**Kick-off: compartment tray with lid for board-game pieces**

Players of large board games keep tokens, dice and cards in bags, and lose time setting up and packing away. We want a flat organiser tray with a lid, which carries the pieces to the game and serves them at the table.

**What it must hold**
- At least eight sorts of tokens or dice.
- Two decks of sleeved standard cards, 66 x 91 mm, and two of mini cards, 41 x 63 mm. All lie flat, in piles up to 20 mm high.
- One movement ruler, 250 x 30 mm.
- Up to 1 kg in all.

**In play**
- A player can take one sort of piece to their seat and leave the rest. The arrangement can be changed to suit each game.
- The lid takes no table space of its own, and comes along when the tray is moved.
- A hand may lean on a corner with 100 N.

**Carrying and storing**
- No more than 350 x 240 x 36 mm, lid included, both shut and in play.
- No more than 650 g empty.
- Pieces stay in their own compartments while the box is carried. The thinnest card is 0.3 mm, the thinnest token 1.5 mm.
- The lid stays on when the full box is picked up by it. One side comes free by hand with no more than 40 N.
- The closure lasts 1,000 openings.
- Shut boxes stack without sliding off each other.
- Owners can tell roughly what is inside without opening the box.

**Making it**
We need 30,000 a year. The maker is an injection moulder. Its moulds can have slides that draw outward, but no lifters that move inward.

# The design

## What must fit, and the grid that follows

Fixed dividers are out, because a player must be able to take one sort away. So each compartment is a loose bin. Thirty equal bins would be simplest to mould, but no card fits one. I use bins of several sizes on one grid, so that they can change places.

A cell is 50 x 40 mm, with 0.2 mm between bins. With 1.3 mm walls and 1.5° of draft, a bin loses 3.9 mm from rim to floor:

- Two by two cells: floor 96.3 x 76.3 mm, for 66 x 91 cards.
- One by two cells: 46.1 x 76.3 mm, for 41 x 63 cards.
- Five cells in a row: 246.9 mm, too short for the ruler. Six give 297.1 mm.

Six columns and five rows make a tray of 312 x 212 mm. A seventh column would make it 362 mm long and a sixth row 252 mm wide, both over the limit. The 30 cells hold one long bin, eight small, two double, two card and two mini card bins. Ten of them are for tokens.

## Where the lid goes during play

| Option | In play | Result |
|---|---|---|
| Hinged along a long side | 2 x 212 = 424 mm deep | over 240 mm |
| Loose, laid under the tray | 312 x 212 mm | stays behind when the tray is lifted |
| Turned over and clipped underneath | 312 x 212 x 32 mm | chosen |

The lid adds 3 mm to the 29 mm base in either position.

A closed skirt round the lid would be stiff at its corners and hard to spread over a catch. I give the lid four separate flaps, each of which bends alone. Hollow posts on the base fill the open corners and guide the flaps' ends, with at least 0.8 mm of play. The walls get at least 0.7 mm a side. Base and lid each shrink about 5 mm over their length (1.6% of 312), so a tenth's scatter is already 0.5 mm.

## One row of catches for two positions

| Option | Result |
|---|---|
| Friction fit | the flaps stay strained, and PP creeps |
| Lip or bumps inside the flaps | an undercut that needs inward lifters |
| Beads on the base, slots through the flaps | chosen; outward slides form the slots |

The beads lie 14.5 mm up the 29 mm base, so they meet the slots from above and from below. There are three on each long side and two on each short side. Each is 19 mm long and stands 0.8 mm into a slot of 21 x 4 mm. Once latched, the flap is unstrained.

While snapping, a 2.34 mm flap bends 0.8 mm at the slot's edge, 16.5 mm above its root. Even on a rigid panel the strain is 1.5 x 2.34 x 0.8 / 16.5² = 1.0%, which PP can take repeatedly. The 2 mm panel bends too, which lowers it.

## Holding in the air, letting go by hand

Hanging from the lid, the base, bins, covers and contents weigh (0.414 + 1) x 9.81 = 13.9 N. The beads' flanks lie at 40° to the pull. At a friction of 0.3 the pull is tan(40° + 17°) = 1.5 times the spreading force. A 60° flank would make it 4.2 times, too much for a hand. At 40° the flanks lock only at a friction of 1.2.

The lid's corners stand 2 mm out over a 2 mm high step on the posts, as thumb holds. At mid-side each flap's inner face is hollowed by 1 mm and its edge dips by 2.5 mm. The base's wall swells to fill the hollow, but only from 7 mm up. That leaves about 2.2 mm for a fingertip behind the shut flap.

## Keeping a card under the lid

The shut lid lands on the posts, 26 mm above the base's floor. The bins are 25.85 mm high, so 0.15 mm is left, half a card's thickness. They are 24 mm deep, 4 mm more than a full pile.

The floor's sag matters more than the rims. I make the floor 3 mm thick. At 2 mm it would save about 50 g but be (3/2)³ = 3.4 times as soft. Its lowest millimetre is a plinth, 294 x 194 mm, which nests in a ridge on the lid of the box below.

Even so, carried flat with 1 kg, the gap opens to an estimated 1.1 mm in the middle, past a 0.3 mm card. So each card bin has a loose cover, 3.4 mm high, which rests on four ribs 20.4 mm above the bin's floor and sinks with the bin. The ribs leave 73 mm for cards 66 mm wide. Shaken up against the lid, the cover still stands 3.4 - 1.1 = 2.3 mm deep in the bin's mouth; when the box hangs by its lid, the beads' ramps can take another 1 mm. A 41 mm card then has about 25 mm of height and tilts by 38° (25 / 41 = sin 38°), too little to turn up into the slit round the cover.

A 20 mm hole, with 2.6 mm between panel and full pile, lets a fingertip hook the cover out. In play it lies under its own bin, whose rim then stands 31.85 + 3.4 = 35.3 mm above the table.

## Nine mouldings, nothing bought

| Piece | Material | Process | What it asks of the shape |
|---|---|---|---|
| Base | impact-copolymer PP | injection moulded, no slides | 0.5° draft; a finger of the core reaches down to each bead, so the wall above it is cut back |
| Lid | clarified PP, frosted outside | injection moulded, four outward slides | drafted flaps; slots that widen outward at 15° |
| Small bin, 240,000 a year | PP | injection moulded, multi-cavity | 1.5° draft, no flange or undercut |
| Double, card and mini card bins, 60,000 each | PP | injection moulded | the same wall and height; 0.5° draft on the card bins' ribs |
| Card and mini card covers, 60,000 each | clarified PP, frosted | injection moulded | mould parted at the panel's top edge, no undercut |
| Long bin, 30,000 | PP | injection moulded, central gate | about 180 mm of flow, against some 360 mm for a 1.3 mm wall |

Every gate lies in a dimple, so its stub keeps clear of the table.

## Putting it together

1. Lay the lid on the bench, flaps up.
2. Press the base in until all ten beads click.
3. Set in the long bin at the back, then the small, double, card and mini card bins.
4. Lay a cover in each card and mini card bin.
5. Move the lid to the top for shipping.

## Check against the brief

| Target | Verdict |
|---|---|
| Eight sorts, four decks, ruler | met: ten token bins, four card bins, one long bin |
| 20 mm piles | met: 24 mm, and 20.4 mm under a card cover |
| Take one sort away, rearrange | to be tested: each bin lifts straight out and can change places on the grid, but the grip on a full, flangeless bin is unproven |
| Lid takes no space, comes along | met: clipped underneath, within the tray's 312 x 212 mm; it weighs (0.580 - 0.414) x 9.81 = 1.6 N, and the beads hold 16 N at the worst estimate |
| 350 x 240 x 36 mm | met: 312 x 212 x 32 mm, both ways; 35.3 mm high in play where a card bin stands on its cover |
| 650 g | met: about 580 g, of which base, bins and covers make 414 |
| Tokens stay in place | missed when the full box hangs by its lid: the gap in the middle can then reach an estimated 1.1 + 1 = 2.1 mm, against 1.5 mm. Before release the ten token bins need ribs and covers like the card bins', but with no hole that a token can pass, and the mass and the lid's hold must be worked out again with them. Carried flat with 1 kg, the gap is estimated at 1.1 mm; it is to be measured both ways |
| Cards stay in place | to be tested: the gap is 0.15 mm at rest, but carried flat with 1 kg it opens past a 0.3 mm card. The covers then still stand an estimated 2.3 mm deep in the card bins; this needs a carrying trial with full decks, also with the box hanging by its lid |
| Lid holds the full box | missed: worst estimate 16 N, against 13.9 N at rest, which leaves 16 / 13.9 = 1.15 times the weight. A brisk lift can drop the box, so before release the beads' lower flanks must be set by trial, as far past 40° to the pull as one side still opens by lifting at 40 N, and must hold the full box in brisk lifts; the base then presses in harder |
| One side opens at 40 N | to be tested: estimated at 15 to 32 N by lifting against 40° flanks; at 45° it is tan 62° / tan 57° = 1.2 times as much, 18 to 39 N, which leaves little room for a larger angle |
| 1,000 openings | to be tested |
| 100 N on a corner | to be tested: one straight leg of a post's crest sees 100 / (7.9 x 0.9) = 14 N/mm², but the floor's edge overhangs the plinth |
| Stacking | met: 1 mm high ridge, 0.8 mm of play a side |
| Contents visible | to be tested on a frosted sample, with the covers over the cards |
| 30,000 a year | nine steel moulds planned; output to be tested |

Two changes needed before release aren't in the model yet: the beads' lower flanks are still at 40° to the pull, and the token bins have no covers, which will take two more moulds.

Weak spots that I accept:

- Pulling the lid straight off by both long sides takes more force than lifting one side.
- While the full box hangs by its lid, the beads ride part way up their ramps. The flaps are then strained, so it should not be stored that way.
- A drop may open the lid; this needs a trial on the first mouldings.
- The 3 mm floor cools slowly beside 1.5 mm walls, and above the outer beads the wall thins to just under 1 mm.
- Steps, ridge, plinth and foot rims, up to 2 mm high, have no draft.

design.py (build123d, millimetres) builds the pieces and their assembly, and ends with product, the parts list, where each made piece names the folder of its shop programs. Its other words: bodies: what moves as one, the first standing still; joints: a tree, each at 0 in the pose drawn; after: joints that move first; holds_by: the pair that keeps a setting, or hand, or load; loose: taken away before the rest moves; lifted: off the floor for this move; followers: pushed along until they touch; order: each copy with the way it comes from, and how far; show: about six seconds of the product at work; comes_out: pulls right out; limbs: a latch, tab or flap that bends as part of its piece; carries: the load of its use; yearly: how many are made in a year; spec: the ratings, loads, sizes and flows of such a product; turn: leaves its place by turning.

FILE: design.py
"""Token organiser: a tray of 15 lift-out bins, with its lid clipped underneath."""
from math import radians, tan

from build123d import *


LENGTH, WIDTH, CORNER_RADIUS = 312, 212, 6
DRAFT = 0.5                             # base and lid
SHUT_OFF = 3                            # where a mould's steel shuts on steel
FLOOR_TOP = 3                           # of the base's floor, and of the lid's panel
PLINTH_HEIGHT = 1                       # the base's plinth nests in the lid's ridge when boxes are stacked
PLINTH_LENGTH, PLINTH_WIDTH = 294, 194
RIDGE_WALL, RIDGE_PLAY = 1.2, 0.8
ROOT_FILLET = 0.5                       # where plinth, ridge and flaps meet a floor
DIMPLE_D, DIMPLE_SLOPE = 6, 20          # each gate's stub lies in a dimple, clear of the table
BASE_DIMPLE, LID_DIMPLE, BIN_DIMPLE = 0.8, 0.4, 0.35        # depths

# Base
INSIDE_LENGTH, INSIDE_WIDTH, INSIDE_DEPTH = 302, 202, 26
BASE_HEIGHT = FLOOR_TOP + INSIDE_DEPTH
HEIGHT = FLOOR_TOP + BASE_HEIGHT        # with the lid above or below
WALL = 1.5
POST, POST_WALL, POST_END_DRAFT, POCKET_RADIUS, FOOT_CHAMFER = 14, 2.3, 3, 1.2, 1.5
STEP_WIDTH, STEP_HEIGHT, STEP_ROUND = 1, 2, 0.4             # round each post's top: it lets a thumb under the shut lid's corner
WALL_TOP = BASE_HEIGHT - STEP_HEIGHT
FLOOR_FILLET = 1
SWELL_FOOT, SWELL_RAMP = 7, 15          # the wall fills each scallop only above this, and leaves a finger room behind the shut flap

# Catches: midway up the base, so that they meet the lid from above and from below
CATCH_HEIGHT = BASE_HEIGHT / 2
LONG_CATCHES, SHORT_CATCHES = (-115, 0, 115), (-64, 64)
SLOT_LENGTH, SLOT_HEIGHT, SLOT_DRAFT = 21, 4, 15            # at the flap's inner face
BEAD_LENGTH = 19
ENGAGEMENT, CATCH_PLAY = 0.8, 0.05      # how far a bead stands into its slot, and its play up and down
BEAD_RAMP = 40                          # both flanks, from the upright: they carry the filled tray at rest, but not yet in a brisk lift, and let go with a hand's pull
CHANNEL_LENGTH, CHANNEL_DRAFT = 24, 2   # the core reaches each bead down a channel

# Lid
FLAP_TOP = HEIGHT - 0.2                 # the flaps stay off the table as the lid is pressed shut
PANEL_CORNER, PANEL_ROUND = 3, 1        # the panel's corners stand out over the posts, as thumb holds
LID_PLAY, FLAP_END_PLAY = 0.7, 0.8      # a side, to walls and posts, for the scatter of two long mouldings; the beads' ramps centre the lid
FLAP_CORNER, LEAD_ROUND = 3, 0.4        # the round inside the edge rides up the beads
FLAP_ROUND = 1.8                        # a broad, rounded edge in place of an inward lip, which needs lifters that the moulds here lack
SCALLOP_LENGTH, SCALLOP_FLAT = 76, 44   # at the middle of each flap, for the fingertips
SCALLOP_BLEND, SCALLOP_RUN_OUT = 60, 4
SCALLOP_DEPTH, DIP_DEPTH = 1, 2.5

# Bins
CELL_X, CELL_Y, BIN_GAP = 50, 40, 0.2   # two by two cells take sleeved 66 x 91 cards, one by two 41 x 63 mini cards
PITCH_X, PITCH_Y = CELL_X + BIN_GAP, CELL_Y + BIN_GAP
COLUMNS, ROWS = 6, 5
BIN_DEPTH, BIN_WALL, BIN_FLOOR, BIN_DRAFT = 24, 1.3, 1.5, 1.5
BIN_FOOT, BIN_FOOT_WIDTH = 0.35, 1.5    # a foot rim, on which the bin reaches within half a card's thickness of the shut lid
BIN_HEIGHT = BIN_FOOT + BIN_FLOOR + BIN_DEPTH
BIN_RADIUS, BIN_FILLET, BIN_RIM_ROUND = 3, 0.7, 0.4

# Covers, which keep the cards in their bins when the gap under the lid opens
COVER_HEIGHT, COVER_DROP, COVER_PLAY = 3.4, 0.2, 0.3        # the drop is from the bin's rim, the play is a side
COVER_PANEL, COVER_SKIRT, FINGER_HOLE_D = 1.2, 1, 20
COVER_SEAT = BIN_HEIGHT - COVER_DROP - COVER_HEIGHT         # top of the ribs, just above a full pile
RIB_WIDTH, RIB_DEPTH = 1, 2


def lean(height, angle=DRAFT):
    """How far a drafted face moves sideways over a height."""
    return height * tan(radians(angle))


def side(angle, across, along, catches):
    """One side's frame (origin on the inside of the base's wall, x outward), its length between the posts, and its catches."""
    frame = Rot(0, 0, angle) * Pos(across / 2, 0, 0)
    return frame, along - 2 * POST, [frame * Pos(SCALLOP_DEPTH if y == 0 else 0, y, 0) for y in catches]


SIDES = {
    "right": side(0, INSIDE_LENGTH, WIDTH, SHORT_CATCHES),
    "back": side(90, INSIDE_WIDTH, LENGTH, LONG_CATCHES),
    "left": side(180, INSIDE_LENGTH, WIDTH, SHORT_CATCHES),
    "front": side(270, INSIDE_WIDTH, LENGTH, LONG_CATCHES),
}
CATCHES = [catch for _, _, catches in SIDES.values() for catch in catches]
WALL_OUT = WALL + lean(INSIDE_DEPTH)    # outside of the wall at the height of the posts
FLAP_IN = WALL_OUT + LID_PLAY           # inside of a flap at its root
FLAP_OUT = (LENGTH - INSIDE_LENGTH) / 2                     # its outside where it is widest, flush with the posts
FLAP_WIDEST = FLAP_TOP - FLAP_ROUND
SLOT_MOUTH = FLAP_IN + lean(CATCH_HEIGHT)
BEAD_ROOT = WALL + lean(CATCH_HEIGHT - FLOOR_TOP)


def tapered(outline, z_from, z_to, angle):
    """An outline at z_from, extruded to z_to and narrowing by the angle on the way."""
    with BuildPart() as prism:
        with BuildSketch(Plane.XY.offset(z_from)):
            add(outline)
        extrude(amount=z_to - z_from)
        draft(prism.faces().sort_by(Axis.Z)[1:-1], Plane.XY.offset(z_from), angle if z_to > z_from else -angle)
    return prism.part


def dimple(z, depth):
    """The hollow round a gate, in an underside at that height."""
    with BuildPart() as hollow:
        with Locations((0, 0, z)):
            Cone(DIMPLE_D / 2 + lean(depth, 90 - DIMPLE_SLOPE), DIMPLE_D / 2, depth, align=(Align.CENTER, Align.CENTER, Align.MIN))
    return hollow.part


def scallop(face, z_from, z_to, angle):
    """The lens by which the middle of a side lies further out than its face, which is at x = face at z_from."""
    end = SCALLOP_LENGTH / 2 + SCALLOP_RUN_OUT
    with BuildSketch() as plan:
        with BuildLine():
            Polyline((face + SCALLOP_DEPTH, 0), (face + SCALLOP_DEPTH, SCALLOP_FLAT / 2), (face, SCALLOP_LENGTH / 2),
                     (face, end), (face - SCALLOP_DEPTH, end), (face - SCALLOP_DEPTH, 0), close=True)
        make_face()
        fillet(plan.vertices().filter_by(lambda v: 1 < v.Y < end - 1), SCALLOP_BLEND)
        mirror(about=Plane.XZ)
    return tapered(plan.sketch, z_from, z_to, angle)


def swell():
    """The wall's thicker middle, which fills a flap's scallop."""
    with BuildPart() as lens:
        add(scallop(WALL_OUT - lean(STEP_HEIGHT), WALL_TOP, SWELL_FOOT, DRAFT))
        split(bisect_by=Plane((WALL, 0, SWELL_FOOT), z_dir=(-1, 0, lean(1, SWELL_RAMP))))
    return lens.part


def bead():
    """One catch on the base's wall, ramped both ways."""
    crest = SLOT_MOUTH + ENGAGEMENT
    half = SLOT_HEIGHT / 2 - CATCH_PLAY + lean(SLOT_MOUTH - BEAD_ROOT, 90 - BEAD_RAMP)
    with BuildPart() as catch:
        with BuildSketch(Plane.XZ.shift_origin((0, 0, CATCH_HEIGHT))):
            with BuildLine():
                Polyline((WALL / 2, 0), (crest, 0), (crest, half - lean(crest - BEAD_ROOT, 90 - BEAD_RAMP)),
                         (WALL / 2, half + lean(BEAD_ROOT - WALL / 2, 90 - BEAD_RAMP)), close=True)
            make_face()
            mirror(about=Plane.XZ)
        extrude(amount=BEAD_LENGTH / 2, both=True)
    return catch.part


def channel():
    """The room that a finger of the core takes over a bead."""
    with BuildSketch() as finger:
        with Locations((BEAD_ROOT, 0)):
            Rectangle(FLAP_OUT, CHANNEL_LENGTH, align=(Align.MIN, Align.CENTER))
    with BuildPart() as room:
        add(tapered(finger.sketch, CATCH_HEIGHT, BASE_HEIGHT, -SHUT_OFF))
        split(bisect_by=Plane((BEAD_ROOT, 0, CATCH_HEIGHT), z_dir=(1, 0, lean(1, CHANNEL_DRAFT))))
    return room.part


def make_base():
    with BuildSketch() as outline:
        RectangleRounded(LENGTH, WIDTH, CORNER_RADIUS)
        Rectangle(LENGTH - 2 * POST, WIDTH, mode=Mode.SUBTRACT)
        Rectangle(LENGTH, WIDTH - 2 * POST, mode=Mode.SUBTRACT)
        Rectangle(INSIDE_LENGTH + 2 * WALL_OUT, INSIDE_WIDTH + 2 * WALL_OUT)
    with BuildSketch() as pocket:
        add(outline.sketch)
        offset(amount=-POST_WALL, kind=Kind.INTERSECTION)
        Rectangle(INSIDE_LENGTH + 2 * lean(INSIDE_DEPTH), INSIDE_WIDTH + 2 * lean(INSIDE_DEPTH))
        rounded = pocket.edges().filter_by(GeomType.CIRCLE).vertices()
        fillet([corner for corner in pocket.vertices() if corner not in rounded], POCKET_RADIUS)
    with BuildPart() as base:
        # Tray with four hollow posts
        add(tapered(outline.sketch, BASE_HEIGHT, PLINTH_HEIGHT, DRAFT))
        chamfer(base.edges().group_by(Axis.Z)[0], FOOT_CHAMFER)
        add(tapered(pocket.sketch, BASE_HEIGHT, FLOOR_TOP, DRAFT), mode=Mode.SUBTRACT)
        fillet(base.faces().filter_by(Plane.XY).sort_by(Axis.Z)[1].edges(), FLOOR_FILLET)
        # A step round the top of each post, and level walls between them
        with BuildSketch(Plane.XY.offset(WALL_TOP)):
            RectangleRounded(LENGTH, WIDTH, CORNER_RADIUS)
            offset(amount=-STEP_WIDTH, mode=Mode.SUBTRACT)
        extrude(amount=STEP_HEIGHT, mode=Mode.SUBTRACT)
        for frame, span, _ in SIDES.values():
            with BuildSketch(mode=Mode.PRIVATE) as gap:
                Rectangle(POST, span + 2 * lean(STEP_HEIGHT))
            add(frame * tapered(gap.sketch, WALL_TOP, BASE_HEIGHT, -POST_END_DRAFT), mode=Mode.SUBTRACT)
            add(frame * swell())
        fillet(base.edges().group_by(Axis.Z)[-1].filter_by(GeomType.CIRCLE).sort_by(SortBy.RADIUS)[-4:], STEP_ROUND)
        # Catches
        with Locations(*CATCHES):
            add(channel(), mode=Mode.SUBTRACT)
            add(bead())
        # Plinth
        with BuildSketch():
            RectangleRounded(PLINTH_LENGTH, PLINTH_WIDTH, CORNER_RADIUS)
        extrude(amount=PLINTH_HEIGHT)
        fillet(base.faces().filter_by(Plane.XY).sort_by(Axis.Z)[1].inner_wires()[0].edges(), ROOT_FILLET)
        add(dimple(0, BASE_DIMPLE), mode=Mode.SUBTRACT)
    return base.part


def flap(span):
    """One side of the lid, without its slots."""
    end = span / 2 - FLAP_END_PLAY
    tip = end - lean(FLAP_TOP - FLOOR_TOP)
    with BuildPart() as leaf:
        with BuildSketch(Plane.XZ) as section:
            with BuildLine():
                Polyline((FLAP_IN, FLOOR_TOP), (FLAP_OUT - lean(FLAP_WIDEST - FLOOR_TOP), FLOOR_TOP),
                         (FLAP_OUT + lean(FLAP_ROUND), FLAP_TOP), (FLAP_IN + lean(FLAP_TOP - FLOOR_TOP), FLAP_TOP), close=True)
            make_face()
            fillet(section.vertices().sort_by(Axis.X)[-1], FLAP_ROUND)
            fillet(section.vertices().group_by(Axis.Y)[-1].sort_by(Axis.X)[0], LEAD_ROUND)
        extrude(amount=span / 2, both=True)
        with BuildSketch(Plane.YZ) as face:
            with BuildLine():
                dip = ThreePointArc((-SCALLOP_LENGTH / 2, FLAP_TOP), (0, FLAP_TOP - DIP_DEPTH), (SCALLOP_LENGTH / 2, FLAP_TOP))
                Polyline(dip @ 1, (tip, FLAP_TOP), (end, FLOOR_TOP), (-end, FLOOR_TOP), (-tip, FLAP_TOP), dip @ 0)
            make_face()
            fillet(face.vertices().filter_by(lambda v: v.Y > FLOOR_TOP + 1 and abs(v.X) > SCALLOP_LENGTH), FLAP_CORNER)
            fillet(face.vertices().filter_by(lambda v: abs(v.X) < SCALLOP_LENGTH), SCALLOP_BLEND)
        extrude(amount=POST, dir=(1, 0, 0), mode=Mode.INTERSECT)
        add(scallop(FLAP_IN, FLOOR_TOP, HEIGHT, -DRAFT), mode=Mode.SUBTRACT)
    return leaf.part


def slot(reach=FLAP_OUT):
    """One window for a bead; it widens toward the outside."""
    with BuildSketch() as window:
        Rectangle(SLOT_HEIGHT, SLOT_LENGTH)
    prism = tapered(window.sketch, SLOT_MOUTH - lean(SLOT_HEIGHT), reach, -SLOT_DRAFT)
    return Pos(0, 0, FLOOR_TOP + CATCH_HEIGHT) * Rot(0, 90, 0) * prism


def lid_body(z_from, z_to):
    """The drafted outside of panel and flaps between two heights."""
    inset = lean(FLAP_WIDEST - z_to)
    with BuildSketch() as outline:
        RectangleRounded(LENGTH - 2 * inset, WIDTH - 2 * inset, PANEL_CORNER - inset)
    return tapered(outline.sketch, z_to, z_from, DRAFT)


def make_lid():
    with BuildPart() as lid:
        add(lid_body(PLINTH_HEIGHT, FLOOR_TOP))
        fillet(lid.edges().group_by(Axis.Z)[0], PANEL_ROUND)
        # Stacking ridge
        with BuildSketch():
            RectangleRounded(PLINTH_LENGTH, PLINTH_WIDTH, CORNER_RADIUS)
            offset(amount=RIDGE_PLAY + RIDGE_WALL)
            offset(amount=-RIDGE_WALL, mode=Mode.SUBTRACT)
        extrude(amount=PLINTH_HEIGHT)
        border, field = lid.faces().filter_by(Plane.XY).group_by(Axis.Z)[1].sort_by(SortBy.AREA)
        fillet(border.inner_wires()[0].edges() + field.edges(), ROOT_FILLET)
        add(dimple(PLINTH_HEIGHT, LID_DIMPLE), mode=Mode.SUBTRACT)
        # Flaps
        for frame, span, _ in SIDES.values():
            add(frame * flap(span))
        panel_top = lid.faces().filter_by(Plane.XY).filter_by_position(Axis.Z, FLOOR_TOP - 0.1, FLOOR_TOP + 0.1)[0]
        fillet(panel_top.edges().sort_by(SortBy.LENGTH)[-8:], ROOT_FILLET)
        with Locations(*CATCHES):
            add(slot(), mode=Mode.SUBTRACT)
    return lid.part


def cup(columns, rows):
    """A bin of so many cells."""
    length, width = columns * PITCH_X - BIN_GAP, rows * PITCH_Y - BIN_GAP
    with BuildSketch() as rim:
        RectangleRounded(length, width, BIN_RADIUS)
    with BuildSketch() as mouth:
        RectangleRounded(length - 2 * BIN_WALL, width - 2 * BIN_WALL, BIN_RADIUS - BIN_WALL)
    with BuildPart() as part:
        add(tapered(rim.sketch, BIN_HEIGHT, 0, BIN_DRAFT))
        fillet(part.edges().group_by(Axis.Z)[0], BIN_FILLET + BIN_WALL)
        add(tapered(mouth.sketch, BIN_HEIGHT, BIN_HEIGHT - BIN_DEPTH, BIN_DRAFT), mode=Mode.SUBTRACT)
        fillet(part.faces().filter_by(Plane.XY).sort_by(Axis.Z)[1].edges(), BIN_FILLET)
        fillet(part.edges().group_by(Axis.Z)[-1], BIN_RIM_ROUND)
        # The underside is sunk inside its foot rim, and again round the gate
        inset = 2 * (lean(BIN_HEIGHT, BIN_DRAFT) + BIN_FILLET + BIN_WALL + BIN_FOOT_WIDTH)
        with BuildSketch():
            RectangleRounded(length - inset, width - inset, BIN_RADIUS - BIN_WALL)
        extrude(amount=BIN_FOOT, mode=Mode.SUBTRACT)
        add(dimple(BIN_FOOT, BIN_DIMPLE), mode=Mode.SUBTRACT)
    return part.part


def card_cup(columns, rows):
    """A bin with two ribs on its front and back walls, on which a cover rests."""
    length, width = columns * PITCH_X - BIN_GAP, rows * PITCH_Y - BIN_GAP
    with BuildSketch() as crest:
        with Locations((0, width / 2 - BIN_WALL - lean(BIN_HEIGHT - COVER_SEAT, BIN_DRAFT) - RIB_DEPTH)):
            Rectangle(RIB_WIDTH, RIB_DEPTH + BIN_WALL, align=(Align.CENTER, Align.MIN))
    with BuildPart() as rib:
        add(tapered(crest.sketch, COVER_SEAT, BIN_FOOT + BIN_FLOOR / 2, -DRAFT))
        # It ends in the middle of the leaning wall
        split(bisect_by=Plane((0, width / 2 - BIN_WALL / 2, BIN_HEIGHT), z_dir=(0, -1, lean(1, BIN_DRAFT))))
    with BuildPart() as part:
        add(cup(columns, rows))
        with Locations(*[Rot(0, 0, angle) * Pos(x, 0, 0) for angle in (0, 180) for x in (-length / 4, length / 4)]):
            add(rib.part)
    return part.part


def cover(columns, rows):
    """A card bin's cover: a panel with a finger hole, and a skirt that stands on the bin's ribs."""
    inset = 2 * (BIN_WALL + COVER_PLAY)
    length, width = columns * PITCH_X - BIN_GAP - inset, rows * PITCH_Y - BIN_GAP - inset
    radius = BIN_RADIUS - BIN_WALL - COVER_PLAY
    with BuildSketch() as panel:
        RectangleRounded(length, width, radius)
    with BuildSketch() as hollow:
        RectangleRounded(length - 2 * COVER_SKIRT, width - 2 * COVER_SKIRT, radius)
    with BuildPart() as part:
        add(tapered(panel.sketch, COVER_HEIGHT, 0, BIN_DRAFT))
        add(tapered(hollow.sketch, 0, COVER_HEIGHT - COVER_PANEL, DRAFT), mode=Mode.SUBTRACT)
        with BuildSketch():
            with Locations((0, width / 4)):
                Circle(FINGER_HOLE_D / 2)
        extrude(amount=COVER_HEIGHT, mode=Mode.SUBTRACT)
        add(Pos(0, 0, COVER_HEIGHT) * Rot(180, 0, 0) * dimple(0, BIN_DIMPLE), mode=Mode.SUBTRACT)
    return part.part


def make_small_bin():
    return cup(1, 1)


def make_double_bin():
    return cup(2, 1)


def make_mini_card_bin():
    return card_cup(1, 2)


def make_card_bin():
    return card_cup(2, 2)


def make_long_bin():
    return cup(COLUMNS, 1)


def make_card_cover():
    return cover(2, 2)


def make_mini_card_cover():
    return cover(1, 2)


def cell(column, row):
    """The place of a bin's middle, in cells from the front left corner of the grid."""
    return Location(((column - COLUMNS / 2) * PITCH_X, (row - ROWS / 2) * PITCH_Y, 2 * FLOOR_TOP))


PLACES = {
    "Long bin": [cell(3, 4.5)],
    "Small bin": [cell(column, row) for row in (3.5, 0.5) for column in (0.5, 1.5, 4.5, 5.5)],
    "Double bin": [cell(3, row) for row in (3.5, 0.5)],
    "Card bin": [cell(column, 2) for column in (1, 5)],
    "Mini card bin": [cell(column, 2) for column in (2.5, 3.5)],
}
COVERS = {
    "Card cover": [Pos(0, 0, COVER_SEAT) * place for place in PLACES["Card bin"]],
    "Mini card cover": [Pos(0, 0, COVER_SEAT) * place for place in PLACES["Mini card bin"]],
}

if __name__ == "__main__":
    small, double, mini, card = make_small_bin(), make_double_bin(), make_mini_card_bin(), make_card_bin()
    card_cover, mini_cover = make_card_cover(), make_mini_card_cover()
    assembly = Compound(children=[
        Location((0, 0, FLOOR_TOP)) * make_base(),  # Base-1
        Location((0, 0, 0)) * make_lid(),  # Lid-1
        PLACES["Long bin"][0] * make_long_bin(),  # Long bin-1
        *[place * small for place in PLACES["Small bin"]],  # Small bin
        *[place * double for place in PLACES["Double bin"]],  # Double bin
        *[place * card for place in PLACES["Card bin"]],  # Card bin
        *[place * mini for place in PLACES["Mini card bin"]],  # Mini card bin
        *[place * card_cover for place in COVERS["Card cover"]],  # Card cover
        *[place * mini_cover for place in COVERS["Mini card cover"]],  # Mini card cover
    ])

BINS = {f"{name}-{n + 1}": place.position for name, places in PLACES.items() for n, place in enumerate(places)}
BIN_COVERS = {f"{name}-{n + 1}": place.position for name, places in COVERS.items() for n, place in enumerate(places)}
PLAYED = ["Card bin-1", "Small bin-7", "Double bin-1"]
UP = [0, 0, 1]
LIFT = 60                               # a bin comes clear of its neighbours
SWING = 130                             # the lid comes so far off the base before it is carried round
FLAP_BEND = 3


def limb(name, frame, span):
    """A flap bends outward about its root."""
    def at(*point):
        return (frame * Pos(*point)).position
    corners = at(FLAP_IN - 1, -span / 2, FLOOR_TOP), at(FLAP_OUT + 1, span / 2, FLAP_TOP + 1)
    return {"name": f"{name} flap", "of": "Lid-1", "box": [list(map(min, *corners)), list(map(max, *corners))],
            "at": at((FLAP_IN + FLAP_OUT) / 2, 0, FLOOR_TOP), "axis": at(0, 1, 0) - at(0, 0, 0), "range": [0, FLAP_BEND]}

product = {
    "name": "Token organiser with 15 bins",
    "yearly": 30000,
    "pieces": {
        # The base is impact-copolymer PP and the lid clarified PP, through which the base and bins show
        "Base": {"folder": "base", "material": "PP", "finish": "#2a2a2c plastic"},
        "Lid": {"folder": "lid", "material": "PP", "finish": "frosted translucent #c8c8cc plastic"},
        **{name: {"folder": name.lower().replace(" ", "_"), "material": "PP", "finish": "#667888 plastic"} for name in PLACES},
        **{name: {"folder": name.lower().replace(" ", "_"), "material": "PP", "finish": "frosted translucent #c8c8cc plastic"}
           for name in COVERS},
    },
    "bodies": {"tray": ["Base-1"], "cover": ["Lid-1"], **{copy.lower(): [copy] for copy in [*BINS, *BIN_COVERS]}},
    "joints": [
        # The lid has no pivot: it comes right off, and the hand carries it from under the base to its top
        # At both seats the ten beads hold it by catching in its slots, and the hand holds it only in between
        {"name": "lid", "type": "turn-slide", "on": "tray", "moves": "cover", "at": [0, 0, FLOOR_TOP + CATCH_HEIGHT + SWING],
         "axis": [0, 0, -1], "about": [1, 0, 0], "range": {"slide": [0, 2 * SWING], "turn": [0, 180]},
         "after": {"lid.slide": SWING}, "comes_out": True, "lifted": True, "holds_by": "hand"},
        *[{"name": f"lift {copy.lower()}", "type": "slide", "on": "tray", "moves": copy.lower(), "at": at,
           "axis": UP, "range": [0, LIFT], "loose": True} for copy, at in BINS.items()],
        # Each cover lies loose in its own bin and moves with it
        *[{"name": f"lift {copy.lower()}", "type": "slide", "on": copy.lower().replace("cover", "bin"), "moves": copy.lower(), "at": at,
           "axis": UP, "range": [0, LIFT], "loose": True} for copy, at in BIN_COVERS.items()],
    ],
    "limbs": [limb(name, frame, span) for name, (frame, span, _) in SIDES.items()],
    "followers": [{"joint": f"{name} flap", "between": [f"{name} flap", "Base-1"], "toward": -1} for name in SIDES],
    "order": [{"put": ["Lid-1"]}, *[{"put": [copy], "from": UP, "travel": LIFT} for copy in ["Base-1", *BINS, *BIN_COVERS]]],
    "show": [
        {"move": {f"lift {copy.lower()}": LIFT for copy in PLAYED}, "seconds": 1.2},
        {"move": {f"lift {copy.lower()}": 0 for copy in PLAYED}, "seconds": 1},
        {"move": {"lid.slide": SWING}, "seconds": 1.2},
        {"move": {"lid.turn": 180}, "seconds": 1.4},
        {"move": {"lid.slide": 2 * SWING}, "seconds": 1.4},
    ],
    "carries": [{"on": list(BINS), "newtons": 10}],
    "spec": {"size": [LENGTH, WIDTH, HEIGHT], "grams": 580,
             # A hand leans on a corner post
             "loads": [{"on": "Base-1", "newtons": 100, "way": [0, 0, -1],
                        "at": [LENGTH / 2 - POST / 2, (STEP_WIDTH + POST_WALL) / 2 - WIDTH / 2, HEIGHT]}]},
}
